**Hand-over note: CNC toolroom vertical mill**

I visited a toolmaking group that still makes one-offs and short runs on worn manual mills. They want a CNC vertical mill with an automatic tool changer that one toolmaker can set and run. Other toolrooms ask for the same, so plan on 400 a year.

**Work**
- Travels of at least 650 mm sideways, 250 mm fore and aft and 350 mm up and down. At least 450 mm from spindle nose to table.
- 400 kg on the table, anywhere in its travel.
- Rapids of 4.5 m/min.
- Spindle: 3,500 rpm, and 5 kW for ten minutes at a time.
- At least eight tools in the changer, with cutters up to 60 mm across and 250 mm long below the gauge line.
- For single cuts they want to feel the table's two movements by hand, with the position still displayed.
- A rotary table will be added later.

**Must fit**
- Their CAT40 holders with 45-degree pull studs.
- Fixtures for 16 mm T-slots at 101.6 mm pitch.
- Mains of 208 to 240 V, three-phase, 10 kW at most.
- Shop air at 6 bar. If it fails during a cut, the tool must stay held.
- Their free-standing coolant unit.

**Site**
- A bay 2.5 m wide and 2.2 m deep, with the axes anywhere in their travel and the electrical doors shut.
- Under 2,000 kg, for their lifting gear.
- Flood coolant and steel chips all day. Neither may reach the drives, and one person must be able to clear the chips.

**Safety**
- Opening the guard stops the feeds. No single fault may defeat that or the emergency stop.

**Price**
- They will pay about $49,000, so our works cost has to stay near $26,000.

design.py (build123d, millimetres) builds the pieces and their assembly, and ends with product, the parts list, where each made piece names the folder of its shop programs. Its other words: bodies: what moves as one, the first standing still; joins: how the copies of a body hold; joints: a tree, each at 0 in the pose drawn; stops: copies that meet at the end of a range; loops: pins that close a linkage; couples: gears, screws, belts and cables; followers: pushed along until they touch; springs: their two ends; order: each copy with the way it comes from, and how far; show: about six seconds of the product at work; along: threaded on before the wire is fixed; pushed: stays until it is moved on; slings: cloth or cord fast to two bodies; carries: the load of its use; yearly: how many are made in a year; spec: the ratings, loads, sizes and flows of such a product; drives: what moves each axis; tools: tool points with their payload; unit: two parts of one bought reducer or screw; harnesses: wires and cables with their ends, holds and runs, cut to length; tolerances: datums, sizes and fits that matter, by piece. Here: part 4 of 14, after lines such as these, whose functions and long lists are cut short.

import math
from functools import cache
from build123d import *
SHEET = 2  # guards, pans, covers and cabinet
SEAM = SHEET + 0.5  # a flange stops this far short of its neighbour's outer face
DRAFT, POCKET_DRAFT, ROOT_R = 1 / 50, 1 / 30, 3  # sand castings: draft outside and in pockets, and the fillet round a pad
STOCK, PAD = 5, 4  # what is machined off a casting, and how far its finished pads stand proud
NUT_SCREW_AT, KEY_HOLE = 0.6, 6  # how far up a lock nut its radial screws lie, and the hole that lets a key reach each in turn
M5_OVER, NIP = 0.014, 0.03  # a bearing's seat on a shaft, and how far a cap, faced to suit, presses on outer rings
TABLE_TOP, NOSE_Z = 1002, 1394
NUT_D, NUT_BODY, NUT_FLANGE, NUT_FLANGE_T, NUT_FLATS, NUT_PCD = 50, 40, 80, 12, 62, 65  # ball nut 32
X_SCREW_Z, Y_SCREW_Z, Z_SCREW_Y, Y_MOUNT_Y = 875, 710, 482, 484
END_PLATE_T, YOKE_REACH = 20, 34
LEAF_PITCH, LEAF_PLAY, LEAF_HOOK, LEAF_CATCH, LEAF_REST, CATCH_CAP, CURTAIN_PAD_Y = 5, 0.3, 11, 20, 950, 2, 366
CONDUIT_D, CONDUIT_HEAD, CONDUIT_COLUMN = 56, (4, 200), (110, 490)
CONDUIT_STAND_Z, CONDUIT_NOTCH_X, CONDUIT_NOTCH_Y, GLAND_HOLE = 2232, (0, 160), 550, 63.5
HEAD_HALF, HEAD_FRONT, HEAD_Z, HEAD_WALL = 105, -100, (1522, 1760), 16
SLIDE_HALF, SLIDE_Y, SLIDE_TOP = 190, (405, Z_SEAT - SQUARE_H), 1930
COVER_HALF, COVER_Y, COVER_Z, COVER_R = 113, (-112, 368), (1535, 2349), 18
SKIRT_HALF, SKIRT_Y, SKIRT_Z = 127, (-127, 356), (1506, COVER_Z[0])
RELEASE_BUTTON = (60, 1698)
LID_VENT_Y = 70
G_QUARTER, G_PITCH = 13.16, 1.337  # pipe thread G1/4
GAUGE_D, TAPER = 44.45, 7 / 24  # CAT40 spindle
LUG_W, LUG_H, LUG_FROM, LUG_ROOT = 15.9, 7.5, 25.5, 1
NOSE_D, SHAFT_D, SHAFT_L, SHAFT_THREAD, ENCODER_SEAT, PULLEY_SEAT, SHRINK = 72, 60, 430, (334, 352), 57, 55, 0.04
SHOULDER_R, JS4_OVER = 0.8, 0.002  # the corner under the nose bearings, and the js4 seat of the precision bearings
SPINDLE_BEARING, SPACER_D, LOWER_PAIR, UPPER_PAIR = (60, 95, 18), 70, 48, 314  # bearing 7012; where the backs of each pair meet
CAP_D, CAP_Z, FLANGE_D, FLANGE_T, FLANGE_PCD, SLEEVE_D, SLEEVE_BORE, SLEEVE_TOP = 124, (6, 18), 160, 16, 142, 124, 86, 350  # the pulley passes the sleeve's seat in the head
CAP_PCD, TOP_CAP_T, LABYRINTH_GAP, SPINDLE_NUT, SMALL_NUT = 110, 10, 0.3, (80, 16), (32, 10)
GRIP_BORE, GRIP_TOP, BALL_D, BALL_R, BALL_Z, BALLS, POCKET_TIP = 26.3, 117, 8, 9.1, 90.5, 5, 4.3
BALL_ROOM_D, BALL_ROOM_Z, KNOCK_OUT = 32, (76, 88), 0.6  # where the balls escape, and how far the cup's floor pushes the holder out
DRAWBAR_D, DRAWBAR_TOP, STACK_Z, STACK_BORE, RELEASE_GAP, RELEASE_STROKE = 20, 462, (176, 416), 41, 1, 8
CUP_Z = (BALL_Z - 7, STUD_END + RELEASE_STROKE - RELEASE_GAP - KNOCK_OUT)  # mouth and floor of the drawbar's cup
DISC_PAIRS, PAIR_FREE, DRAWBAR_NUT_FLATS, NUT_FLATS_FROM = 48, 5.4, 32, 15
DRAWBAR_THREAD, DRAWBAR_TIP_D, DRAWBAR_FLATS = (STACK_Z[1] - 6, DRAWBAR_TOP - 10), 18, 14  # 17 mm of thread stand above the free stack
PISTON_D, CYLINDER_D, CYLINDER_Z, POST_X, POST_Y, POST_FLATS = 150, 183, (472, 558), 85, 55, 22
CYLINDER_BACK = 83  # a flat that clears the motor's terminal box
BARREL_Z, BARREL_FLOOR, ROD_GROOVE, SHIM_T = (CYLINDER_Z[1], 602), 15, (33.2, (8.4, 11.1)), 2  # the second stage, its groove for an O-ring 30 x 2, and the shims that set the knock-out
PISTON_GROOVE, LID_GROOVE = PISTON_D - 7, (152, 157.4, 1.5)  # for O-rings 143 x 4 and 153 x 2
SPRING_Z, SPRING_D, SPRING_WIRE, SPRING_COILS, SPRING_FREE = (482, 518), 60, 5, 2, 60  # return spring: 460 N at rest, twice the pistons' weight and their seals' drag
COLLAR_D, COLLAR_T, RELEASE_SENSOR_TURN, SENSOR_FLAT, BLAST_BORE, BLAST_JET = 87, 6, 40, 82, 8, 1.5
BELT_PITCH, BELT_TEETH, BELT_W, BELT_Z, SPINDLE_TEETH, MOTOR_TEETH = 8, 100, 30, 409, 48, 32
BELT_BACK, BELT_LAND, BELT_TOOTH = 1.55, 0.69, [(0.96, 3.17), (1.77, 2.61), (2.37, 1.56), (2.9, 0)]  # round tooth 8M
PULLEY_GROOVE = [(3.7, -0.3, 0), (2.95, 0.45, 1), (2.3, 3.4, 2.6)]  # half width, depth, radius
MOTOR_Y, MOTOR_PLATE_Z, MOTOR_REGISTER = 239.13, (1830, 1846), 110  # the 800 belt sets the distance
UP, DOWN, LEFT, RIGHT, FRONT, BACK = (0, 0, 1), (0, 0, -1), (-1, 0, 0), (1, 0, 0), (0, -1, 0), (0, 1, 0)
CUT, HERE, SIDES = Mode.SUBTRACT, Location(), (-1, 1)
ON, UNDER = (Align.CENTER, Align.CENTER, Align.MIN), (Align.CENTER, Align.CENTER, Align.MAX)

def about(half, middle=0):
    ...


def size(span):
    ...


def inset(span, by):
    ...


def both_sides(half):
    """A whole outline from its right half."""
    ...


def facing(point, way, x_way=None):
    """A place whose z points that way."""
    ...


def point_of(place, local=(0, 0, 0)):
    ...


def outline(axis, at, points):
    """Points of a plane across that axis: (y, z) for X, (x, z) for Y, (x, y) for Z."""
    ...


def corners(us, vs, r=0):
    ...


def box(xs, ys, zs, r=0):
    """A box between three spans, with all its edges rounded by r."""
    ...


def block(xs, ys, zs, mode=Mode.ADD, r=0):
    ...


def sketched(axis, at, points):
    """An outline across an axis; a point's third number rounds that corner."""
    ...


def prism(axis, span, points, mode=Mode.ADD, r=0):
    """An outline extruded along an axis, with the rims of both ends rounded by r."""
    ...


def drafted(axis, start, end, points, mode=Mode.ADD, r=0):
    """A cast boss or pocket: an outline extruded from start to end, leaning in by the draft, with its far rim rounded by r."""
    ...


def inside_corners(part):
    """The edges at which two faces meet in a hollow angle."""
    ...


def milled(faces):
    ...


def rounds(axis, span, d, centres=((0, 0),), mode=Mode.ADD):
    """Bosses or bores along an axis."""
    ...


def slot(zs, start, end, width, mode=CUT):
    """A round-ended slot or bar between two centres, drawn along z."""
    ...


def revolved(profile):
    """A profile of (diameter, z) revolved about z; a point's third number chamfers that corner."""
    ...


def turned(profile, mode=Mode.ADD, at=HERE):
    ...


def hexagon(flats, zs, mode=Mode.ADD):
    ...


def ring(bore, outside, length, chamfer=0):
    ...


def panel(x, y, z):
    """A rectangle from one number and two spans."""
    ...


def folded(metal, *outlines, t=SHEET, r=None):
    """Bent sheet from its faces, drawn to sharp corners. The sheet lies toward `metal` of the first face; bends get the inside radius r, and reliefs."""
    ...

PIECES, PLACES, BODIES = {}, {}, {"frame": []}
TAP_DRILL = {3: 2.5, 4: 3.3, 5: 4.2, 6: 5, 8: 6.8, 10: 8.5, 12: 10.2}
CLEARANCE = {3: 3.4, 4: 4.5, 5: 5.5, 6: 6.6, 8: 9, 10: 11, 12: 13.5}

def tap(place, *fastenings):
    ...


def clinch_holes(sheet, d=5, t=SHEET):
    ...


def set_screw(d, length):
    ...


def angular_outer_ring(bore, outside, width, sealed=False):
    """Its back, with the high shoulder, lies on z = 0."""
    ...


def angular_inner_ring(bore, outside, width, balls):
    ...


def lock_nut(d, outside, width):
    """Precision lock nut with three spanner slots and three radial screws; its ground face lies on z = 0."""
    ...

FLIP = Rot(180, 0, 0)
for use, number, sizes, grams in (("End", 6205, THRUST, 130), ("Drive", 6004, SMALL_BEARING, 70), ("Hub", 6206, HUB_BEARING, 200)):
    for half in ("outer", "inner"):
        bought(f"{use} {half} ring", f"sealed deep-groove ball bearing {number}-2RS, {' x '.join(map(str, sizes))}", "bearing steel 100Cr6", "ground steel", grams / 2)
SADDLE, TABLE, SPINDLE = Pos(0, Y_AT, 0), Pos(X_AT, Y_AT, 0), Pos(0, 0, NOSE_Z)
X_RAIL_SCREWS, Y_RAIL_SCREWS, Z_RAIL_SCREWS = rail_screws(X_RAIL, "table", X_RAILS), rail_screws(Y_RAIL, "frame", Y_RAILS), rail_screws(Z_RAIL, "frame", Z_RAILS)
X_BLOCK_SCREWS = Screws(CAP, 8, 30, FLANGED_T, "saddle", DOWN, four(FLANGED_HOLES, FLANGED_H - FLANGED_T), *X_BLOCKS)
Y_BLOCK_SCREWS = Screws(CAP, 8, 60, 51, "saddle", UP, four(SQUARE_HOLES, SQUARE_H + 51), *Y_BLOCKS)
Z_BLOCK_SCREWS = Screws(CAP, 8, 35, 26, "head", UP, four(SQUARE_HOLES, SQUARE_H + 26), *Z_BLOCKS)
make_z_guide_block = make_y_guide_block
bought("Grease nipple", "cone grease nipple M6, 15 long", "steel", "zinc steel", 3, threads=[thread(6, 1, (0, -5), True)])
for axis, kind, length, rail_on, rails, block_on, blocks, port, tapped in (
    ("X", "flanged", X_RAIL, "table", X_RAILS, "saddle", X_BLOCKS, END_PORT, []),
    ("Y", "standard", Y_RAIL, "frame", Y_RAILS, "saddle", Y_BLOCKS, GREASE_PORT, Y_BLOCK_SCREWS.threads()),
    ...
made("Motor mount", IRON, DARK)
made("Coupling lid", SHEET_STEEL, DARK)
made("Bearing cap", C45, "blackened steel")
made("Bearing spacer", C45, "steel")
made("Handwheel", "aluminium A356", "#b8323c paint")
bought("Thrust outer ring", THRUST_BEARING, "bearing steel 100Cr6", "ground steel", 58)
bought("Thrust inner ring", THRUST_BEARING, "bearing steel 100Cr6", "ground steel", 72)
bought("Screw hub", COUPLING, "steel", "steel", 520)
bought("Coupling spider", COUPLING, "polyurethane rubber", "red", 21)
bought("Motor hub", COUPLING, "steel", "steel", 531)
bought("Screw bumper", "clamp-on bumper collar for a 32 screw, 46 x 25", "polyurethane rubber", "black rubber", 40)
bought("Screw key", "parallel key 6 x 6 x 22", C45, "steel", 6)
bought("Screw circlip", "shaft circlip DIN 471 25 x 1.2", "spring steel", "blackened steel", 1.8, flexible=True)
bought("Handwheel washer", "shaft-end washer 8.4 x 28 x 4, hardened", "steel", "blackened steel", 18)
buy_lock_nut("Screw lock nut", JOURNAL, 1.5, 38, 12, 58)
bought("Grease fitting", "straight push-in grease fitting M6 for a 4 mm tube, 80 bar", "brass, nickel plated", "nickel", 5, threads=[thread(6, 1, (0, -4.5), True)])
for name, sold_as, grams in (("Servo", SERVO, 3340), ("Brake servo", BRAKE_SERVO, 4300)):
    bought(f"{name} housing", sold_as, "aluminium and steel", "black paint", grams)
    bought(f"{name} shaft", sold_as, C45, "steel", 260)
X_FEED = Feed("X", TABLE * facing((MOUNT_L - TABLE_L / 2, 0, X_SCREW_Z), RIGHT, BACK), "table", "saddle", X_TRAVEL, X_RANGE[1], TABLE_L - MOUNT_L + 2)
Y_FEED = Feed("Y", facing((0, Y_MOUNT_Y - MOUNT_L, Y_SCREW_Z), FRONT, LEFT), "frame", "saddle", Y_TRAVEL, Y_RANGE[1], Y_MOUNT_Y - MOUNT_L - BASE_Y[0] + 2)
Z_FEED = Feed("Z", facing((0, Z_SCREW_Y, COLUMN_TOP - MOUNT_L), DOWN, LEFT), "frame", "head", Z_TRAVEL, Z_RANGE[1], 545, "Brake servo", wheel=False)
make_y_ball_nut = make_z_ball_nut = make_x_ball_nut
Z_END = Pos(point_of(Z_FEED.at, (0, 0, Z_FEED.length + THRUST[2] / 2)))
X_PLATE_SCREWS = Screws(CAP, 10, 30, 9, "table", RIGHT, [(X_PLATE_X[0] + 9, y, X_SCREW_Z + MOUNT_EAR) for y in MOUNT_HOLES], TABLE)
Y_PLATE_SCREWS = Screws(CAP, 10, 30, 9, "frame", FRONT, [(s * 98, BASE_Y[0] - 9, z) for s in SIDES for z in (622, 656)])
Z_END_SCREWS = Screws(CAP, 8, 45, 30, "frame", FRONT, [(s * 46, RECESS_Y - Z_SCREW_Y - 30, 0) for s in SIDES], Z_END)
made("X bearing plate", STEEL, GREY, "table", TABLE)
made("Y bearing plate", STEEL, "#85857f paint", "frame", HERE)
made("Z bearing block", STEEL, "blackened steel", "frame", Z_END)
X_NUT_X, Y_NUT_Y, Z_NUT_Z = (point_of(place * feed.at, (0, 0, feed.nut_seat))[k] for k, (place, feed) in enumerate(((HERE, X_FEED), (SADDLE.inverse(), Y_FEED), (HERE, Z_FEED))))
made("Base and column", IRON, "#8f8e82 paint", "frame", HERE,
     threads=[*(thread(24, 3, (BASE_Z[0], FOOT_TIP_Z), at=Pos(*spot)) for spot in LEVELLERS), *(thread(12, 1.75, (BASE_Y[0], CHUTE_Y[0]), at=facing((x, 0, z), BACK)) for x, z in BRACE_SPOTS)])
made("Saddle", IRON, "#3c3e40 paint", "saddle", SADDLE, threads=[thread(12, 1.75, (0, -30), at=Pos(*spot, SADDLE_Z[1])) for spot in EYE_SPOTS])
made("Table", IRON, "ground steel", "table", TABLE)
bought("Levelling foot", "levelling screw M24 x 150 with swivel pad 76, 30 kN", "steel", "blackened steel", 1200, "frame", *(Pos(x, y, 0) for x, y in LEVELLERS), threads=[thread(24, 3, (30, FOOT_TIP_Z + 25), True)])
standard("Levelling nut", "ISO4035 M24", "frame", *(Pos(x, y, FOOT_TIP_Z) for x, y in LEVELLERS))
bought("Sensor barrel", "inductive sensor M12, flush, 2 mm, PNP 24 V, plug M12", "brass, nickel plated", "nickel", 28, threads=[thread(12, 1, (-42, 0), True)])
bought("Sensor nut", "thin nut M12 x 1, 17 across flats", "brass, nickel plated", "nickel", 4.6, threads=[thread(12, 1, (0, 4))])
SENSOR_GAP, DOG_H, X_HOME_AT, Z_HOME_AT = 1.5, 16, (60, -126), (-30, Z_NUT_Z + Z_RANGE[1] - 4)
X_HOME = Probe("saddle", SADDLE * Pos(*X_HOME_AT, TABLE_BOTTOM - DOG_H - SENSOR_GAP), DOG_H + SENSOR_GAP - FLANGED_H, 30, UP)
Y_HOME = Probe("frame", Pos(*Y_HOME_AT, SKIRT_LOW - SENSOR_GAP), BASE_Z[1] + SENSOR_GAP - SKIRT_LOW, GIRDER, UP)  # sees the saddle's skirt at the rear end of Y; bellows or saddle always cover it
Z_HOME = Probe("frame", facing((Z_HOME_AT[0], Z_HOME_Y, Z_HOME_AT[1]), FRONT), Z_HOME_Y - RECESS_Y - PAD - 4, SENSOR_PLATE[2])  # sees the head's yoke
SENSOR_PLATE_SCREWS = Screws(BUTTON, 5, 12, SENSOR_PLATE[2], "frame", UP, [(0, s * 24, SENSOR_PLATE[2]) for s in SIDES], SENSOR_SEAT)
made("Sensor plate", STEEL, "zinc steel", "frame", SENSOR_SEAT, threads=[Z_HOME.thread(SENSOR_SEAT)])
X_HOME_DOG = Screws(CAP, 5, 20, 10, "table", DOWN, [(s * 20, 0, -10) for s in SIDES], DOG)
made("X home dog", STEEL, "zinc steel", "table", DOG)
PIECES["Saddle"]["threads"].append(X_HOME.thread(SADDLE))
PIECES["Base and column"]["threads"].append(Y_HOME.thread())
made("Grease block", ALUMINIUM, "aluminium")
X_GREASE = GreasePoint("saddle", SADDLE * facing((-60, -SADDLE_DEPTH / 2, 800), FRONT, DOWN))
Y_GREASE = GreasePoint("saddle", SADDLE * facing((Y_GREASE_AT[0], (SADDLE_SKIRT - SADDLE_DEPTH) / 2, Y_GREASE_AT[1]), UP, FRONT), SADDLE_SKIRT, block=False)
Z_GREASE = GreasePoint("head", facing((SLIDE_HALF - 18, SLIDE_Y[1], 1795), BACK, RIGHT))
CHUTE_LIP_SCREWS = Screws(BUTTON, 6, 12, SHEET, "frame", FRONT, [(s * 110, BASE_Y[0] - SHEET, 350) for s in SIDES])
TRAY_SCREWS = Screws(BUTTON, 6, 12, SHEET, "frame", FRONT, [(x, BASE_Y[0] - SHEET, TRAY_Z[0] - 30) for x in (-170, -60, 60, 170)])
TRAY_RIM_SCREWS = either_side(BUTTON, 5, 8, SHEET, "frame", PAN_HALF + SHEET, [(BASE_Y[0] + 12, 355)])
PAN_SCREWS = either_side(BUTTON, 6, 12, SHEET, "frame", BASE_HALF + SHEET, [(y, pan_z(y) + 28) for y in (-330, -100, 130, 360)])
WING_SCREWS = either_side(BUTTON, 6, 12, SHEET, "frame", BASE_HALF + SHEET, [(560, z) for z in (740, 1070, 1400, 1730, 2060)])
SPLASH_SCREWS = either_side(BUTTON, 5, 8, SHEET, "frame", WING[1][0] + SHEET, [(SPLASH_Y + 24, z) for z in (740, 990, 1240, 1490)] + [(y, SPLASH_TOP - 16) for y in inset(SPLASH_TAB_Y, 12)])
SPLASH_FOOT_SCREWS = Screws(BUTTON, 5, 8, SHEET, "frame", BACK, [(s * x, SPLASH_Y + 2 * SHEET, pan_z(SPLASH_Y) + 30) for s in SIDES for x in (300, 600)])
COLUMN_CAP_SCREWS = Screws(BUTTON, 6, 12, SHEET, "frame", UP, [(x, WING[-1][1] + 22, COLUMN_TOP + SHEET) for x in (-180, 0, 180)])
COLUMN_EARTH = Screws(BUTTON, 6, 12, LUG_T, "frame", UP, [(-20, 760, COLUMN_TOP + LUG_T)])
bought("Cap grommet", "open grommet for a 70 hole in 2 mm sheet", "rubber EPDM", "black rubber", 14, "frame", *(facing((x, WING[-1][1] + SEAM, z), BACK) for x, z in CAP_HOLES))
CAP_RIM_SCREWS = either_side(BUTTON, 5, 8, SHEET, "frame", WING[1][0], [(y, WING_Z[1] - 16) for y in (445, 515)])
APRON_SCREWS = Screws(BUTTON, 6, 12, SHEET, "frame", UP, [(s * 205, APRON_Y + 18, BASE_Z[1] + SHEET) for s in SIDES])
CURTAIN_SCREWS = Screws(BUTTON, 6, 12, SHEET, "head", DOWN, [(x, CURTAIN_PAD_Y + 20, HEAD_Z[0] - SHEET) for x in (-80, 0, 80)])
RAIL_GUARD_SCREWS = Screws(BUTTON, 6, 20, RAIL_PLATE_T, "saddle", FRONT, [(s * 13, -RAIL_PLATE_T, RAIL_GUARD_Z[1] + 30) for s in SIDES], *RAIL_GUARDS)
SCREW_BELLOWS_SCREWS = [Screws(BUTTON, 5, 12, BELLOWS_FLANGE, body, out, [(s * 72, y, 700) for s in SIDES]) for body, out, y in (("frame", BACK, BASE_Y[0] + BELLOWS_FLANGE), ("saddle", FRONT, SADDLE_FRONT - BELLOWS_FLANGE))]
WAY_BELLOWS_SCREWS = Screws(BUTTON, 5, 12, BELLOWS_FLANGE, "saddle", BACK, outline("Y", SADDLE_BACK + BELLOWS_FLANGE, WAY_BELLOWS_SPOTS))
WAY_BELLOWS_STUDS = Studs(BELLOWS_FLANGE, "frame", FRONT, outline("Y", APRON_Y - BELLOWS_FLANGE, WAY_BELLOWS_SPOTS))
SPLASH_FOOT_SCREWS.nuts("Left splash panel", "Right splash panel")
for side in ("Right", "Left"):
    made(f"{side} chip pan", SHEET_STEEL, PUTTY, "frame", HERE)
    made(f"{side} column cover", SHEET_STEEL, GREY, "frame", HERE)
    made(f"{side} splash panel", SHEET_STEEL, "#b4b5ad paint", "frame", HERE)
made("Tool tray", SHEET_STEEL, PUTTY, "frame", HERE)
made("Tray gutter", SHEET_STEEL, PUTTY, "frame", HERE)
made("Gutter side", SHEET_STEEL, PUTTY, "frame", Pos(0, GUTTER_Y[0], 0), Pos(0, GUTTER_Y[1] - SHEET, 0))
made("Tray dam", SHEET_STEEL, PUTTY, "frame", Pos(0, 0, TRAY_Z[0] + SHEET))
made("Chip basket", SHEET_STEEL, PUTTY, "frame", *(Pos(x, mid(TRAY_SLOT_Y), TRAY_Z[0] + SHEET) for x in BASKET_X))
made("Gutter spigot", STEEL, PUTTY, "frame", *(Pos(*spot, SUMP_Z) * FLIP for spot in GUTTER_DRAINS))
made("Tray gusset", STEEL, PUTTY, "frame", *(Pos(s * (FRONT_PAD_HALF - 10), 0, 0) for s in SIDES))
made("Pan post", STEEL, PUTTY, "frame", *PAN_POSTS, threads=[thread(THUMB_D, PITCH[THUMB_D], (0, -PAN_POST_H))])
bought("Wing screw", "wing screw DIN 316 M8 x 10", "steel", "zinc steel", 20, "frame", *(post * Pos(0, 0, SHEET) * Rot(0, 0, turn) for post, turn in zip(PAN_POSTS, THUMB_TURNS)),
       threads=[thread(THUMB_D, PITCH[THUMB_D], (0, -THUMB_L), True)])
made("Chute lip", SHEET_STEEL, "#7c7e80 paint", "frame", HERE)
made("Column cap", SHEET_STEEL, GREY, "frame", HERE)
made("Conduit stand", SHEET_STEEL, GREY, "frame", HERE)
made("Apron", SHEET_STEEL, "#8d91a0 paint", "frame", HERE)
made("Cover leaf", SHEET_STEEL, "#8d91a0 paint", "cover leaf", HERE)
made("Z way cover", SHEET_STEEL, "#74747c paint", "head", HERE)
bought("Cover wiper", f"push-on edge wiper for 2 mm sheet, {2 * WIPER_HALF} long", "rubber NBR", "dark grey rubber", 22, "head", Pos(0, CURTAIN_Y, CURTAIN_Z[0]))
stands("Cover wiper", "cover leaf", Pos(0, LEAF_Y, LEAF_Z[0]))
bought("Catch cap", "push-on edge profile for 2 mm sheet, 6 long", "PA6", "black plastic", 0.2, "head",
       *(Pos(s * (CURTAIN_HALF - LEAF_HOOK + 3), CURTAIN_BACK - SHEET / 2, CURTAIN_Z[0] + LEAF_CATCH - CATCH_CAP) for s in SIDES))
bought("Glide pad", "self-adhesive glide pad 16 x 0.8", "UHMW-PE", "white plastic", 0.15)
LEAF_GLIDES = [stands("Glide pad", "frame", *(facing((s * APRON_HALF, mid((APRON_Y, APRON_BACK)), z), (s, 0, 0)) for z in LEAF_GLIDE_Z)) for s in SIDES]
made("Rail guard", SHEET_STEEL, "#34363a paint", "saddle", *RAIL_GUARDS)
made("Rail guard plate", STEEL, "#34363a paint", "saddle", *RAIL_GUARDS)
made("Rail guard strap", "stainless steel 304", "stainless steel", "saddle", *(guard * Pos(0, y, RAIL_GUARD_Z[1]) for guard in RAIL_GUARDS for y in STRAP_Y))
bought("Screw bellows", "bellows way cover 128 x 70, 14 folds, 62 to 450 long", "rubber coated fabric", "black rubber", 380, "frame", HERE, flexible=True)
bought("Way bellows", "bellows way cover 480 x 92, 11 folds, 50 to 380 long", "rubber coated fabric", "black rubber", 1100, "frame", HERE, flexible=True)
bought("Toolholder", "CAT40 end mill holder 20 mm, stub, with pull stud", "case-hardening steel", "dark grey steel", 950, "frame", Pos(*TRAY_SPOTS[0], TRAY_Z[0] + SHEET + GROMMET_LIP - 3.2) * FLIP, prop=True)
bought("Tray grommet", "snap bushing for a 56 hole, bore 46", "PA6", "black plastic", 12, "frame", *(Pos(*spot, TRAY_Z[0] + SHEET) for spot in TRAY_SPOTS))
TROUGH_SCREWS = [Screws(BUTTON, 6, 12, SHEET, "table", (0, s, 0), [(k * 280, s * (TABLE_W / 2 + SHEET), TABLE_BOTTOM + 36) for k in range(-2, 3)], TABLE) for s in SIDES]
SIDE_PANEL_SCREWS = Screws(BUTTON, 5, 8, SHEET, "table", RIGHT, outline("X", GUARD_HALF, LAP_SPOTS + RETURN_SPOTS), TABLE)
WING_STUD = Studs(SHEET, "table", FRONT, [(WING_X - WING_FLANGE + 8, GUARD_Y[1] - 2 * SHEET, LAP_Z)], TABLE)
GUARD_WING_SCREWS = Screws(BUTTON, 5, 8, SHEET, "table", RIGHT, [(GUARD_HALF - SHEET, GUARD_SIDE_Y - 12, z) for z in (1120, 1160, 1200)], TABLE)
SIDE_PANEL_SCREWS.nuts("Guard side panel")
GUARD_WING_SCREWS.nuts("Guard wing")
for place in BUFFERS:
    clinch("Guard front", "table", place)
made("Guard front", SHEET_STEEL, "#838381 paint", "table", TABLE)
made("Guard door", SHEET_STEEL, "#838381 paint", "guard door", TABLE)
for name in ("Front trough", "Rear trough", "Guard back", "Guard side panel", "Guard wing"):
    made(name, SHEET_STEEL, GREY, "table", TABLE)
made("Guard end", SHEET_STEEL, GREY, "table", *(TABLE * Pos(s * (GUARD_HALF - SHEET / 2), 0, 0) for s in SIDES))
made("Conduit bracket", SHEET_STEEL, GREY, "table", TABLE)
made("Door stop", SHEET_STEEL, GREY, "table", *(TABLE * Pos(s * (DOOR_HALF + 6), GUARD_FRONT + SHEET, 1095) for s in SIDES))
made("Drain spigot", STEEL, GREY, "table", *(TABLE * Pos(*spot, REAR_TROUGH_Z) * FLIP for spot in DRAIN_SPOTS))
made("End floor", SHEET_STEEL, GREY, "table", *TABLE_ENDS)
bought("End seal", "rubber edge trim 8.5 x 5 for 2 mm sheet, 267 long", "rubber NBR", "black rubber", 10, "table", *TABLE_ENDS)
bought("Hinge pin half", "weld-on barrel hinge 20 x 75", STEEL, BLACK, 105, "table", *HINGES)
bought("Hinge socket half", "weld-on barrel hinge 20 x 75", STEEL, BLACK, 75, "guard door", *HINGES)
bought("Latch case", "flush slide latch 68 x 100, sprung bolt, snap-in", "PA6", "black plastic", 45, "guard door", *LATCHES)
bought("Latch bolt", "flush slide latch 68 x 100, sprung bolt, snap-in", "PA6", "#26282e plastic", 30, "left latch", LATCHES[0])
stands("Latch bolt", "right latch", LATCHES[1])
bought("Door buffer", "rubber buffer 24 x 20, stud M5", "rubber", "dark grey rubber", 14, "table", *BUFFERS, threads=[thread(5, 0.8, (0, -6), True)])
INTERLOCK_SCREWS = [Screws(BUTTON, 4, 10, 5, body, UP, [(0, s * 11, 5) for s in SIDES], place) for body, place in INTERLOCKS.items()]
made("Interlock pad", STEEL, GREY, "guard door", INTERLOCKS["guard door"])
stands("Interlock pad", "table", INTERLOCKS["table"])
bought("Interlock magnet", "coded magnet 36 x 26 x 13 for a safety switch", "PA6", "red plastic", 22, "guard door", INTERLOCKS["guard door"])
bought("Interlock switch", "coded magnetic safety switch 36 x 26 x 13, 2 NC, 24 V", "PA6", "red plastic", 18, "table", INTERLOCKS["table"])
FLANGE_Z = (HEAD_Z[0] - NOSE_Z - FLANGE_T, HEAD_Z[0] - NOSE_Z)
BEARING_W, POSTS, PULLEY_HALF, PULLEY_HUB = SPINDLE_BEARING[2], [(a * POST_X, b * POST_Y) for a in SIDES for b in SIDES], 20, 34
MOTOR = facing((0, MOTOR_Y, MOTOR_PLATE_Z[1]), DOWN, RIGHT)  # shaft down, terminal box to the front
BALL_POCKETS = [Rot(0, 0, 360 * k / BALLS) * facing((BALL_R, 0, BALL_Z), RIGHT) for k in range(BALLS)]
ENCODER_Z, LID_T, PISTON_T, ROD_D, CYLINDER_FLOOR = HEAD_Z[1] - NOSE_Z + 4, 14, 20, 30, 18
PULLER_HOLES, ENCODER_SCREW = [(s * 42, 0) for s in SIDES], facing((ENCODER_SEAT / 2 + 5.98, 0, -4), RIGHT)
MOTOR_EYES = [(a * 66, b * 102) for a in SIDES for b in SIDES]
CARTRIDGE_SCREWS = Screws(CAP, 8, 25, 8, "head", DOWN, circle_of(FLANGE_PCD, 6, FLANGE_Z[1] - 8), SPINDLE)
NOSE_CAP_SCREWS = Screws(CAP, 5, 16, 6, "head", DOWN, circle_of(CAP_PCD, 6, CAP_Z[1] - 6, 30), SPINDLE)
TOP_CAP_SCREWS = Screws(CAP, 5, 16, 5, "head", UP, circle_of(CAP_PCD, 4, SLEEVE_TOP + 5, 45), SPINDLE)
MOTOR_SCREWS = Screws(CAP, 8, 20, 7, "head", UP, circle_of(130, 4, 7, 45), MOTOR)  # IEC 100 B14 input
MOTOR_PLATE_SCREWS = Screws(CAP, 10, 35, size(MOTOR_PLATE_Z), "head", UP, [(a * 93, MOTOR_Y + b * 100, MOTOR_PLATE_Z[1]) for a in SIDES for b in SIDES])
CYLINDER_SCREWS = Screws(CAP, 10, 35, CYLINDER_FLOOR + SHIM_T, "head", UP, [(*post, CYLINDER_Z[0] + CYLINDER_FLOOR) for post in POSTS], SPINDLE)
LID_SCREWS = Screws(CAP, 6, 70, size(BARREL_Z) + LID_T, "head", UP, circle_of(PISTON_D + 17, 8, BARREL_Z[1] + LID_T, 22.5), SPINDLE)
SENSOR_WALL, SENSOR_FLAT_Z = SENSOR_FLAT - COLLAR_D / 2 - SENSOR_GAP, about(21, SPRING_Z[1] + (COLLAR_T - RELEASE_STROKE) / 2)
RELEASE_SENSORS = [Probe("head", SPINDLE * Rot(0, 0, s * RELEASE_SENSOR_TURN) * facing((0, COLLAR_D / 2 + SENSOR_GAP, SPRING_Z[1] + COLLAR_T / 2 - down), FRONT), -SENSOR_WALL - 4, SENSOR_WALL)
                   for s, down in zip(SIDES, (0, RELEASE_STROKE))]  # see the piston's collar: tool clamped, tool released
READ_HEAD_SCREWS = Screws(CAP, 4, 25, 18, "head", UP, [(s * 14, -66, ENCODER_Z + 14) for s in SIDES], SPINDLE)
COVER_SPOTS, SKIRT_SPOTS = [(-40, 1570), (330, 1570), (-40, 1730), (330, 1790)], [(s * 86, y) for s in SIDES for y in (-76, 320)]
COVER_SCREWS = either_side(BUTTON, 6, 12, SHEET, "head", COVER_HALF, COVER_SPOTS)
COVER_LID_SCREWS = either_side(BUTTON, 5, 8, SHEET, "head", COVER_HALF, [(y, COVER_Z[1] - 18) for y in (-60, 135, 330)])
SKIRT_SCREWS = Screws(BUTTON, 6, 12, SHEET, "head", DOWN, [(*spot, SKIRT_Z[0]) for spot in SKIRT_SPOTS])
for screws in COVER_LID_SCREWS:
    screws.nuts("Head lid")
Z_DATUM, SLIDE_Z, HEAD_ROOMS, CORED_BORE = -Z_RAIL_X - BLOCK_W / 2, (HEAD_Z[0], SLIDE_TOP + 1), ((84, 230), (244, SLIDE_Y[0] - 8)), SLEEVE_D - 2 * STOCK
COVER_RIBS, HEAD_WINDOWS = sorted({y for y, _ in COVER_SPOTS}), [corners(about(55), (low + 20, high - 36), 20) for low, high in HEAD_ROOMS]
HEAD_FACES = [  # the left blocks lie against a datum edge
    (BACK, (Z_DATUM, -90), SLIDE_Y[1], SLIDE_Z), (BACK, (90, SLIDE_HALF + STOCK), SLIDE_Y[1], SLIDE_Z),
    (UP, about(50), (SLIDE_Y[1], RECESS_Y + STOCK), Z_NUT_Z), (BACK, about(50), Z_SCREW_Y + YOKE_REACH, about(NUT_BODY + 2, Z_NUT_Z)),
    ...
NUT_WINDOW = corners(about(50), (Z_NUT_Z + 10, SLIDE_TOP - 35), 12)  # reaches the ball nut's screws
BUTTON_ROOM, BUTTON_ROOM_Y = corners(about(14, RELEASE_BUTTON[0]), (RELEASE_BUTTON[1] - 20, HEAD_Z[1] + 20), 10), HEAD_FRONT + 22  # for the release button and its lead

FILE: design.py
def cheeks(top):
    """They carry the motor plate and brace the slide."""
    seat, face = MOTOR_PLATE_Z[0] + STOCK, SLIDE_Y[0] + 6
    with BuildPart() as pair:
        for s in SIDES:
            drafted("Z", top, SLIDE_TOP, corners(about(13, s * (HEAD_HALF - 13)), (80, face + 10)))
        prism("X", about(HEAD_HALF + 1), [(85, top), (116, seat, 6), (370, seat, 6), (face, SLIDE_TOP - 6), (face, top)], Mode.INTERSECT)
    return pair.part


@cache
def head_casting():
    """Parted at the top of its box."""
    (bottom, top), (face, back), wing = inset(HEAD_Z, PAD), (SLIDE_Y[0] - 2, SLIDE_Y[1] - 2), SLIDE_HALF + 4
    slide = [(wing, face, 8), (wing, back + 12, 8), (112, back + 12, 6), (100, back, 6)]
    with BuildPart() as casting:
        drafted("Z", top, bottom, both_sides([(HEAD_HALF, HEAD_FRONT, 24), (HEAD_HALF, face), *slide]))
        drafted("Z", top, SLIDE_TOP, both_sides(slide))
        add(cheeks(top))
        for end in (Z_NUT_Z - NUT_BODY, Z_NUT_Z + STOCK):  # yoke
            drafted("Z", top, end, corners(about(46), (back - 10, Z_SCREW_Y + YOKE_REACH + STOCK), 6))
        for s in SIDES:
            ribs = [corners(about(16, s * (HEAD_HALF - 2)), about(16, y), 8) for y in COVER_RIBS]
            for rib in ribs:
                drafted("Z", top, bottom + 28, rib)
            drafted("Z", top, top + 50, ribs[1])
        drafted("Z", top, HEAD_Z[1] + STOCK, corners(about(HEAD_HALF - 4), (-78, 72), 12))  # pads for the posts, the way cover and the cartridge
        drafted("Z", bottom, HEAD_Z[0] - STOCK, corners(about(HEAD_HALF - 8), (CURTAIN_PAD_Y, face - 1), 6))
        turned([(0, bottom), (FLANGE_D + 10, bottom), (FLANGE_D + 6, HEAD_Z[0] - STOCK), (0, HEAD_Z[0] - STOCK)])
        fillet(inside_corners(casting.part), ROOT_R)
        add([Pos(*spot) * revolved([(0, bottom), (23, bottom), (20, SKIRT_Z[0] - 2), (0, SKIRT_Z[0] - 2)]) for spot in SKIRT_SPOTS])
        fillet(inside_corners(casting.part), ROOT_R - 1)
        for ys, window in zip(HEAD_ROOMS, HEAD_WINDOWS):  # two cored rooms, with windows above and below
            block(about(HEAD_HALF - HEAD_WALL - 2), ys, inset((bottom, top), HEAD_WALL), CUT, r=14)
            prism("Z", (bottom, top), window, CUT)
        turned([(0, bottom - 20), (CORED_BORE, bottom - 20), (CORED_BORE, bottom + 42), (146, bottom + 62), (146, top - 72), (CORED_BORE, top - 52), (CORED_BORE, top + 20), (0, top + 20)], CUT)
    return casting.part


def make_head():
    bottom, top = HEAD_Z
    with BuildPart() as head:
        add(head_casting())
        milled(HEAD_FACES)
        rounds("Z", (bottom - 2 * STOCK, bottom), FLANGE_D + 20, mode=CUT)
        rounds("Z", HEAD_Z, SLEEVE_D, mode=CUT)
        rounds("Z", (Z_NUT_Z - NUT_BODY, Z_NUT_Z), NUT_D + 0.5, [(0, Z_SCREW_Y)], CUT)
        prism("Y", inset(SLIDE_Y, -STOCK), NUT_WINDOW, CUT)
        prism("Y", (HEAD_FRONT - 1, BUTTON_ROOM_Y), BUTTON_ROOM, CUT)
        rounds("Z", (top - 26, top), 12, POSTS, CUT)
        rounds("Z", (top - 31, top), TAP_DRILL[12], POSTS, CUT)
        Z_BLOCK_SCREWS.drill(HERE, sunk=12)
        tap(HERE, Z_FEED.nut_screws, CARTRIDGE_SCREWS, MOTOR_PLATE_SCREWS, READ_HEAD_SCREWS, *COVER_SCREWS, SKIRT_SCREWS, CURTAIN_SCREWS, Z_GREASE.screws)
    return head.part


def make_spindle_sleeve():
    seat, body, lower, upper = SPINDLE_BEARING[1], SLEEVE_D - 0.04, LOWER_PAIR + BEARING_W, UPPER_PAIR - BEARING_W - 2
    with BuildPart() as sleeve:
        turned([(seat, CAP_Z[1], 1), (CAP_D, CAP_Z[1], 0.5), (CAP_D, FLANGE_Z[0]), (FLANGE_D, FLANGE_Z[0], 0.5), (FLANGE_D, FLANGE_Z[1], 0.5), (body, FLANGE_Z[1]), (body, SLEEVE_TOP - 3), (body - 3, SLEEVE_TOP),
                (seat, SLEEVE_TOP, 1), (seat, upper), (SLEEVE_BORE, upper), (SLEEVE_BORE, lower), (seat, lower)])
        rounds("X", (0, SLEEVE_D), KEY_HOLE, [(0, UPPER_PAIR + BEARING_W + NUT_SCREW_AT * SPINDLE_NUT[1])], CUT)  # reaches the lock nut's screws; the head's bore closes it
        CARTRIDGE_SCREWS.drill(sunk=FLANGE_T)
        tap(None, NOSE_CAP_SCREWS, TOP_CAP_SCREWS)
    return sleeve.part


def make_nose_cap():
    """Clamps the outer rings of the nose bearings; two grooves make a labyrinth round the shaft."""
    bore, top, spigot = NOSE_D + 2 * LABYRINTH_GAP, LOWER_PAIR - BEARING_W + NIP, SPINDLE_BEARING[1] - 0.1
    with BuildPart() as cap:
        turned([(bore, CAP_Z[0], 0.5), (CAP_D - 6, CAP_Z[0]), (CAP_D, CAP_Z[0] + 3), (CAP_D, CAP_Z[1], 0.5), (spigot, CAP_Z[1]), (spigot, top, 0.5), (87, top), (87, top - 3), (bore, top - 3)])
        for z in (11, 19):
            rounds("Z", (z, z + 3), bore + 5, mode=CUT)
        NOSE_CAP_SCREWS.drill(sunk=size(CAP_Z))
    return cap.part


def make_top_cap():
    """Closes the sleeve over the upper bearings. Its grooved bore makes a labyrinth round the shaft, and its neck ends under the encoder ring, which flings dirt aside."""
    bore, spigot, rim, room = ENCODER_SEAT + 2 * LABYRINTH_GAP, SPINDLE_BEARING[1] - 0.1, SLEEVE_D - 1, SHAFT_THREAD[1] + 1
    foot, top, neck = SLEEVE_TOP - 4, SLEEVE_TOP + TOP_CAP_T, ENCODER_Z - 8.5
    with BuildPart() as cap:
        turned([(SLEEVE_BORE, foot), (spigot, foot, 0.5), (spigot, SLEEVE_TOP), (rim, SLEEVE_TOP, 0.5), (rim, top, 0.5), (65, top), (65, neck), (bore, neck, 0.5), (bore, room), (SLEEVE_BORE, room)])
        rounds("Z", (room + 2.5, room + 5.5), bore + 5, mode=CUT)
        TOP_CAP_SCREWS.drill(sunk=TOP_CAP_T)
    return cap.part


def drive_lugs():
    """They are hardened with the nose, so their roots are rounded."""
    with BuildPart() as lugs:
        rounds("Z", (0, LUG_ROOT), 2 * NOSE_D)
        for s in SIDES:
            prism("Z", (-LUG_H, 0), corners((s * LUG_FROM, s * (NOSE_D / 2 + STOCK)), about(LUG_W / 2), LUG_ROOT))
        fillet(inside_corners(lugs.part), LUG_ROOT)
        turned(corners((GAUGE_D + 1, NOSE_D), (-LUG_H, LUG_ROOT)), Mode.INTERSECT)
    return lugs.part


def make_spindle_shaft():
    shoulder, (relief, nut), socket = LOWER_PAIR - BEARING_W, SHAFT_THREAD, (GAUGE_D - GRIP_BORE) / TAPER
    pulley, journal, (low, high) = BELT_Z - PULLEY_HALF, SHAFT_D + JS4_OVER, BALL_ROOM_Z
    with BuildPart() as shaft:
        turned([(GAUGE_D, 0), (NOSE_D, 0), (NOSE_D, shoulder - 1), (NOSE_D - 2, shoulder), (journal, shoulder), (journal, relief - 4),
                (SHAFT_D - 3, relief - 4), (SHAFT_D - 3, relief), (SHAFT_D, relief), (SHAFT_D, nut, 1.4), (ENCODER_SEAT - 0.03, nut), (ENCODER_SEAT - 0.03, pulley), (PULLEY_SEAT + SHRINK, pulley), (PULLEY_SEAT + SHRINK, SHAFT_L, 1),
                (STACK_BORE, SHAFT_L, 1), (STACK_BORE, STACK_Z[0]), (DRAWBAR_D + 0.2, STACK_Z[0]), (DRAWBAR_D + 0.2, GRIP_TOP), (GRIP_BORE, GRIP_TOP),
                (GRIP_BORE, high), (BALL_ROOM_D, high - 2.5), (BALL_ROOM_D, low + 2), (GRIP_BORE, low), (GRIP_BORE, socket)])  # the balls escape into the wider room
        fillet(shaft.edges().filter_by_position(Axis.Z, shoulder, shoulder).sort_by(SortBy.RADIUS)[0], SHOULDER_R)
        add(drive_lugs())
    return shaft.part


def make_spindle_outer_ring():
    return angular_outer_ring(*SPINDLE_BEARING)


def make_spindle_inner_ring():
    return angular_inner_ring(*SPINDLE_BEARING, 20)


def make_spindle_spacer():
    return ring(SHAFT_D + 0.1, SPACER_D, UPPER_PAIR - LOWER_PAIR - 2 * BEARING_W)


def make_spindle_lock_nut():
    return lock_nut(SHAFT_D, *SPINDLE_NUT)


def make_drawbar():
    """With no tool in the taper, the springs draw its cup up against the step in the shaft. Its bore leads the air blast into the taper."""
    cup, (mouth, floor), pocket, tip = GRIP_BORE - 0.1, CUP_Z, BALL_D + 0.2, DRAWBAR_THREAD[1]
    with BuildPart() as bar:
        turned([(17, mouth), (cup, mouth, 0.5), (cup, GRIP_TOP, 0.5), (DRAWBAR_D, GRIP_TOP), (DRAWBAR_D, tip, 0.7), (DRAWBAR_TIP_D, tip), (DRAWBAR_TIP_D, DRAWBAR_TOP, 0.5),
                (BLAST_BORE, DRAWBAR_TOP), (BLAST_BORE, floor), (15.4, floor), (15.4, mouth + 1)])
        for s in SIDES:  # a spanner holds the bar while its nut is wound down
            block((s * DRAWBAR_FLATS / 2, s * DRAWBAR_D), about(DRAWBAR_D), (tip, DRAWBAR_TOP), CUT)
        for place in BALL_POCKETS:  # each pocket ends in the drill's cone, which keeps its ball from falling in
            turned([(0, -POCKET_TIP), (pocket, pocket / 2 / math.tan(math.radians(59)) - POCKET_TIP), (pocket, 6), (0, 6)], CUT, place)
    return bar.part


def make_gripper_ball():
    with BuildPart() as ball:
        Sphere(BALL_D / 2)
    return ball.part


def make_disc_spring_stack():
    """Nested pairs in series, each pressed 0.4 of its 0.9. They pull a tool with 8.5 kN at 780 MPa, and reach 10.7 kN and 1040 MPa when it is released."""
    step = size(STACK_Z) / DISC_PAIRS
    with BuildPart() as stack:
        turned([(20.4, size(STACK_Z)), (20.4, 0), *((40 - 3 * (k % 2), k * step) for k in range(DISC_PAIRS + 1))])
    return stack.part


def make_drawbar_nut():
    with BuildPart() as nut:
        turned([(DRAWBAR_D, 0), (STACK_BORE - 0.2, 0, 0.5), (STACK_BORE - 0.2, 24, 0.5), (DRAWBAR_D, 24)])
        for s in SIDES:
            block((s * DRAWBAR_NUT_FLATS / 2, s * 22), about(20), (NUT_FLATS_FROM, 24), CUT)  # spanner flats
    return nut.part


def make_drawbar_lock_nut():
    return lock_nut(DRAWBAR_D, *SMALL_NUT)


def make_release_post():
    high = NOSE_Z + CYLINDER_Z[0] - SHIM_T - HEAD_Z[1]
    with BuildPart() as post:
        hexagon(POST_FLATS, (0, high))
        turned([(0, -22), (12, -22, 1.2), (12, -4), (9.4, -4), (9.4, 0), (0, 0)])
        CYLINDER_SCREWS.tap(Pos(*POSTS[0], HEAD_Z[1]))
    return post.part


def make_release_shim():
    return ring(10.5, POST_FLATS, SHIM_T)


def make_release_cylinder():
    (bottom, top), seat, room = CYLINDER_Z, SPRING_Z[0], COLLAR_D + 2 * SENSOR_GAP
    floor, stop, pocket = bottom + CYLINDER_FLOOR, top - PISTON_T - RELEASE_STROKE, SPRING_Z[1] - RELEASE_STROKE - 6
    with BuildPart() as cylinder:
        prism("Z", (bottom, floor), both_sides([(30, -CYLINDER_D / 2 - 1, 60), (POST_X + 15, -POST_Y - 13, 20), (POST_X + 15, CYLINDER_BACK, 28)]))
        turned([(0, floor), (CYLINDER_D, floor), (CYLINDER_D, top, 0.5), (0, top)])
        block(about(POST_X), (CYLINDER_BACK, CYLINDER_D), CYLINDER_Z, CUT)
        turned([(0, bottom), (ROD_D, bottom), (ROD_D, seat), (SPRING_D + 4, seat), (SPRING_D + 4, pocket), (room, pocket), (room, stop), (PISTON_D, stop), (PISTON_D, top - 2), (PISTON_D + 1.4, top), (0, top)], CUT)
        rounds("Z", (bottom, pocket), 5, [(39, 0)], CUT)  # vents the spring's room
        for probe in RELEASE_SENSORS:
            turned([(0, 1), (12, 1), (12, -40), (0, -40)], CUT, SPINDLE.inverse() * probe.at)
        add([Rot(0, 0, s * RELEASE_SENSOR_TURN) * box(about(CYLINDER_D / 2), (SENSOR_FLAT, CYLINDER_D), SENSOR_FLAT_Z) for s in SIDES], mode=CUT)
        CYLINDER_SCREWS.drill()
        LID_SCREWS.tap()
    return cylinder.part


def make_booster_barrel():
    """The second stage; its floor closes the release cylinder."""
    top, (groove_d, groove_z) = size(BARREL_Z), ROD_GROOVE
    with BuildPart() as barrel:
        turned([(ROD_D, 4.5), (ROD_D + 14, 4.5), (ROD_D + 14, 1), (80, 1), (80, 0), (CYLINDER_D, 0, 0.5), (CYLINDER_D, top, 0.5), (PISTON_D + 1.4, top), (PISTON_D, top - 2), (PISTON_D, BARREL_FLOOR), (ROD_D, BARREL_FLOOR, 0.5)])
        turned(corners(LID_GROOVE[:2], (0, LID_GROOVE[2])), CUT)
        rounds("Z", groove_z, groove_d, mode=CUT)
        block(about(POST_X), (CYLINDER_BACK, CYLINDER_D), (0, top), CUT)
        rounds("Y", (PISTON_D / 2 - 1, CYLINDER_BACK), 4, [(0, BARREL_FLOOR + 2.5)], CUT)  # vents the room under the piston
        LID_SCREWS.drill(PLACES["Booster barrel"][0])
    return barrel.part

def make_release_lid():
    with BuildPart() as lid:
        turned([(G_QUARTER, 1), (80, 1), (80, 0), (CYLINDER_D, 0, 0.5), (CYLINDER_D, LID_T, 1), (G_QUARTER, LID_T)])  # G1/4 port
        turned(corners(LID_GROOVE[:2], (0, LID_GROOVE[2])), CUT)
        block(about(POST_X), (CYLINDER_BACK, CYLINDER_D), (0, LID_T), CUT)
        LID_SCREWS.drill(PLACES["Release lid"][0])
        VALVE_SCREWS.tap(PLACES["Release lid"][0])
    return lid.part


def piston_rim(top):
    """The profile of a piston's skirt, with the groove of its seal."""
    skirt = PISTON_D - 0.2
    return [(skirt, top - PISTON_T, 0.5), (skirt, top - 12.7), (PISTON_GROOVE, top - 12.7), (PISTON_GROOVE, top - 7.3), (skirt, top - 7.3), (skirt, top, 1)]


def make_release_piston():
    """With the booster it gives 20.8 kN at 6 bar; springs, friction and a stuck taper ask 14 kN, or 4 bar. While it presses, a jet in its rod blows the taper clean."""
    top, tip, rod, collar = CYLINDER_Z[1], DRAWBAR_TOP + RELEASE_GAP, ROD_D - 0.12, SPRING_Z[1]
    with BuildPart() as piston:
        turned([(BLAST_BORE, tip), (rod, tip, 1), (rod, collar), (COLLAR_D, collar, 0.5), (COLLAR_D, collar + COLLAR_T), (COLLAR_D - 12, collar + COLLAR_T), (COLLAR_D - 12, top - PISTON_T),
                *piston_rim(top), (BLAST_JET, top), (BLAST_JET, top - 8), (BLAST_BORE, top - 8)])
    return piston.part


def make_booster_piston():
    """Its hollow rod stands on the release piston, and leads the air on to it through a cross hole."""
    (tip, top), rod = BARREL_Z, ROD_D - 0.12
    with BuildPart() as piston:
        turned([(BLAST_BORE, tip), (rod, tip, 1), (rod, top - PISTON_T), *piston_rim(top), (BLAST_BORE, top)])
        rounds("X", about(ROD_D), 3, [(0, tip + 3)], CUT)
    return piston.part


def o_ring(bore, cord):
    with BuildPart() as seal:
        Torus((bore + cord) / 2, cord / 2)
    return seal.part


def make_piston_seal():
    return o_ring(PISTON_GROOVE, 4)


def make_lid_seal():
    return o_ring(153, 2)


def make_rod_seal():
    return o_ring(ROD_D, 2)


def make_return_spring():
    return ring(SPRING_D - 2 * SPRING_WIRE, SPRING_D, size(SPRING_Z))


def make_air_elbow():
    with BuildPart() as elbow:
        rounds("Z", (-8, 0), G_QUARTER)
        hexagon(17, (0, 6))
        rounds("Z", (6, 24), 14)
        rounds("X", (0, 24), 13, [(0, 16)])
        rounds("Z", (-8, 17), 6, mode=CUT)
        rounds("X", (0, 24), 8, [(0, 16)], CUT)  # push-in 8
    return elbow.part


def pitch_radius(teeth):
    return teeth * BELT_PITCH / (2 * math.pi)


BELT_R = (pitch_radius(SPINDLE_TEETH), pitch_radius(MOTOR_TEETH))
BELT_LEAN = math.asin((BELT_R[0] - BELT_R[1]) / MOTOR_Y)
BELT_RUN = MOTOR_Y * math.cos(BELT_LEAN)


def on_belt(s, h):
    """The point s along the pitch line, clockwise from where the belt leaves the spindle pulley, and h outside it."""
    (r1, r2), sin, cos = BELT_R, math.sin(BELT_LEAN), math.cos(BELT_LEAN)
    wrap = r2 * (math.pi - 2 * BELT_LEAN)
    if s < BELT_RUN:
        return (r1 + h) * sin + s * cos, (r1 + h) * cos - s * sin
    if s < BELT_RUN + wrap:
        turn = math.pi / 2 - BELT_LEAN - (s - BELT_RUN) / r2
        return MOTOR_Y + (r2 + h) * math.cos(turn), (r2 + h) * math.sin(turn)
    s -= BELT_RUN + wrap
    if s < BELT_RUN:
        return MOTOR_Y + (r2 + h) * sin - s * cos, -(r2 + h) * cos - s * sin
    turn = BELT_LEAN - math.pi / 2 - (s - BELT_RUN) / r1
    return (r1 + h) * math.cos(turn), (r1 + h) * math.sin(turn)


def make_spindle_belt():
    tooth = [(-u, depth) for u, depth in BELT_TOOTH[::-1]] + BELT_TOOTH
    (x1, y1), (x2, y2) = on_belt(0, BELT_BACK), on_belt(BELT_RUN, BELT_BACK)
    with BuildPart() as belt:
        with BuildSketch():
            with BuildLine():
                Line((x1, y1), (x2, y2))
                ThreePointArc((x2, y2), (MOTOR_Y + BELT_R[1] + BELT_BACK, 0), (x2, -y2))
                Line((x2, -y2), (x1, -y1))
                ThreePointArc((x1, -y1), (-BELT_R[0] - BELT_BACK, 0), (x1, y1))
            make_face()
        extrude(amount=BELT_W / 2, both=True)
        prism("Z", about(BELT_W / 2), [on_belt((k + 0.5) * BELT_PITCH + u, -BELT_LAND - depth) for k in range(BELT_TEETH) for u, depth in tooth], CUT)
    return belt.part


def pulley_grooves(teeth, start):
    """The outline of each groove; start: how far along the belt it meets this pulley."""
    r = pitch_radius(teeth)
    turns = [Rot(0, 0, -math.degrees(BELT_LEAN + ((k + 0.5) * BELT_PITCH - start) / r)) for k in range(teeth)]
    return [[(*point_of(turn, (u, r - BELT_LAND - depth, 0))[:2], blend) for u, depth, blend in both_sides(PULLEY_GROOVE)] for turn in turns]


def toothed_rim(teeth, start):
    rounds("Z", about(PULLEY_HALF), 2 * (pitch_radius(teeth) - BELT_LAND))
    add([Solid.extrude(sketched("Z", -PULLEY_HALF, groove), (0, 0, 2 * PULLEY_HALF)) for groove in pulley_grooves(teeth, start)], mode=CUT)


def make_spindle_pulley():
    """Shrunk onto the shaft; two tapped holes take a puller."""
    with BuildPart() as pulley:
        toothed_rim(SPINDLE_TEETH, 0)
        turned([(0, -PULLEY_HALF), (PULLEY_SEAT + 1, -PULLEY_HALF), (PULLEY_SEAT, 0.5 - PULLEY_HALF), (PULLEY_SEAT, PULLEY_HALF - 0.5), (PULLEY_SEAT + 1, PULLEY_HALF), (0, PULLEY_HALF)], CUT)
        rounds("Z", about(PULLEY_HALF), 10, PULLER_HOLES, CUT)
    return pulley.part


def make_motor_pulley():
    with BuildPart() as pulley:
        toothed_rim(MOTOR_TEETH, BELT_RUN)
        for s in SIDES:
            rounds("Z", (s * (PULLEY_HALF - 2), s * PULLEY_HALF), 88)  # flanges
        rounds("Z", (PULLEY_HALF, PULLEY_HUB), 54)
        rounds("Z", (-PULLEY_HALF, PULLEY_HUB), 28, mode=CUT)  # keyed hub 28
        block(about(4), (-17.3, 0), (-PULLEY_HALF, PULLEY_HUB), CUT)
        rounds("Y", (-28, 0), 6, [(0, PULLEY_HUB - 7)], CUT)
    return pulley.part


def make_pulley_set_screw():
    return set_screw(6, 10)


def make_motor_plate():
    with BuildPart() as plate:
        prism("Z", (0, size(MOTOR_PLATE_Z)), corners(about(HEAD_HALF + 3), about(120), 10))
        rounds("Z", (0, size(MOTOR_PLATE_Z)), MOTOR_REGISTER, mode=CUT)
        rounds("Z", (0, size(MOTOR_PLATE_Z)), 8, MOTOR_EYES, CUT)  # M8 for eye bolts
        MOTOR_SCREWS.drill(sunk=12)
        for seat in MOTOR_PLATE_SCREWS.seen_from(MOTOR):  # slots that tension the belt
            slot((0, size(MOTOR_PLATE_Z)), (seat.position.X, seat.position.Y - 6), (seat.position.X, seat.position.Y + 3), CLEARANCE[10])
    return plate.part


def make_spindle_motor_housing():
    """IEC 100 B14 motor."""
    with BuildPart() as housing:
        turned([(28.2, 3.5), (MOTOR_REGISTER, 3.5), (MOTOR_REGISTER, 0), (160, 0), (160, -30), (170, -36), (170, -235), (196, -235), (196, -305), (170, -320), (0, -320), (0, -150), (28.2, -150)])
        with Locations((0, 0, -235)), PolarLocations(90, 24):
            Box(16, 3, 190, align=ON)  # fins
        block(about(52), (70, 150), (-175, -70), r=6)  # terminal box
        MOTOR_SCREWS.tap()
    return housing.part


def make_spindle_motor_shaft():
    with BuildPart() as shaft:
        rounds("Z", (-150, 60), 28)
        block((0, 17), about(4), (8, 58))  # key
    return shaft.part


def make_encoder_ring():
    with BuildPart() as part:
        turned([(ENCODER_SEAT, -8), (69, -8), (69, 0), (80, 0), (80, 12), (ENCODER_SEAT, 12)])
        turned([(0, -7), (4, -7), (4, 1), (0, 1)], CUT, ENCODER_SCREW)
    return part.part


def make_encoder_set_screw():
    return set_screw(4, 6)


def make_encoder_head():
    with BuildPart() as head:
        block(about(20), (-74, -40.5), (ENCODER_Z - 4, ENCODER_Z + 14))
        READ_HEAD_SCREWS.drill()
    return head.part


def make_head_cover():
    front, back = COVER_Y
    with BuildPart() as cover:
        folded(BACK, panel(about(COVER_HALF), front, COVER_Z), *(panel(s * COVER_HALF, COVER_Y, COVER_Z) for s in SIDES), r=COVER_R)
        rounds("Y", about(SHEET, front), 16.2, [RELEASE_BUTTON], CUT)  # 16 hole
        for screws in (*COVER_SCREWS, *COVER_LID_SCREWS):
            screws.drill()
    return cover.part


def make_head_lid():
    half, (front, back), top = COVER_HALF - SHEET, COVER_Y, COVER_Z[1]
    with BuildPart() as lid:
        folded(DOWN, outline("Z", top, both_sides([(half - 14, front + SEAM), (half, front + SEAM + 16), (half, back)])),
               *(panel(s * half, (front + 28, back - SEAM), (top - 32, top)) for s in SIDES), panel(about(half - 0.5), back, (top - 380, top)))
        rounds("Z", (top - SHEET, top), GLAND_HOLE, [CONDUIT_HEAD], CUT)
        for k in range(-4, 5):  # the motor's fan breathes here
            slot((top - SHEET, top), (-70, LID_VENT_Y + 18 * k), (70, LID_VENT_Y + 18 * k), 8)
        clinch_holes("Head lid")
    return lid.part


def make_head_skirt():
    """The drip ledge under the cover."""
    (front, back), (bottom, top), rise = SKIRT_Y, SKIRT_Z, SKIRT_Z[0] + 18
    lean = SKIRT_HALF - COVER_HALF - 3.5
    clear = front + lean + 5.5  # the punch stops short of the front lip
    with BuildPart() as skirt:
        folded(UP, panel(about(SKIRT_HALF), SKIRT_Y, bottom), panel(about(SKIRT_HALF - SEAM), front, (bottom, rise)),
               [(s * (SKIRT_HALF - SEAM - k * lean), front + k * lean, rise + k * lean) for s, k in ((-1, 0), (1, 0), (1, 1), (-1, 1))],
               *(outline("X", s * SKIRT_HALF, [(clear, bottom), (back, bottom), (back, rise), (front + SEAM, rise), (front + SEAM, bottom + 5), (clear, bottom + 5)]) for s in SIDES),
               *([(s * SKIRT_HALF, front + SEAM, rise), (s * SKIRT_HALF, back, rise), (s * (SKIRT_HALF - lean), back, rise + lean), (s * (SKIRT_HALF - lean), front + SEAM + lean, rise + lean)] for s in SIDES))
        rounds("Z", (bottom, top), FLANGE_D + 2, mode=CUT)
        SKIRT_SCREWS.drill()
        COOLANT_SCREWS.drill(HERE)
    return skirt.part


def make_conduit_gland():
    with BuildPart() as gland:
        turned([(48, -12), (63, -12), (63, 0), (74, 0), (74, 8), (68, 8), (68, 34), (CONDUIT_D, 34), (CONDUIT_D, 6), (48, 6)])
    return gland.part


def make_conduit_gland_nut():
    with BuildPart() as nut:
        hexagon(72, (0, 7))
        rounds("Z", (0, 7), 63, mode=CUT)
    return nut.part


def make_release_button():
    with BuildPart() as button:
        prism("Z", (0, 5), corners(about(12), about(12), 2))
        prism("Z", (5, 9), corners(about(9), about(9), 2))
        turned([(0, 0), (16, 0), (16, -14), (14, -14), (14, -24), (0, -24)])
    return button.part


def make_release_button_nut():
    with BuildPart() as nut:
        hexagon(19, (0, 4))
        rounds("Z", (0, 4), 16, mode=CUT)
    return nut.part


PAIRS = [SPINDLE * Pos(0, 0, z) * turn for z in (LOWER_PAIR, UPPER_PAIR) for turn in (FLIP, HERE)]
HEAD_BUTTON, HEAD_GLAND = facing((RELEASE_BUTTON[0], COVER_Y[0], RELEASE_BUTTON[1]), FRONT), Pos(*CONDUIT_HEAD, COVER_Z[1])
COLUMN_GLAND, UNDER_SHEET = Pos(*CONDUIT_COLUMN, CONDUIT_STAND_Z), Pos(0, 0, -SHEET) * FLIP
SPINDLE_MOTOR = "induction spindle motor IEC 100L B14, inverter duty, 230 V, 3.7 kW at 1750 rpm, 5.6 kW for 15 min, 6000 rpm top"
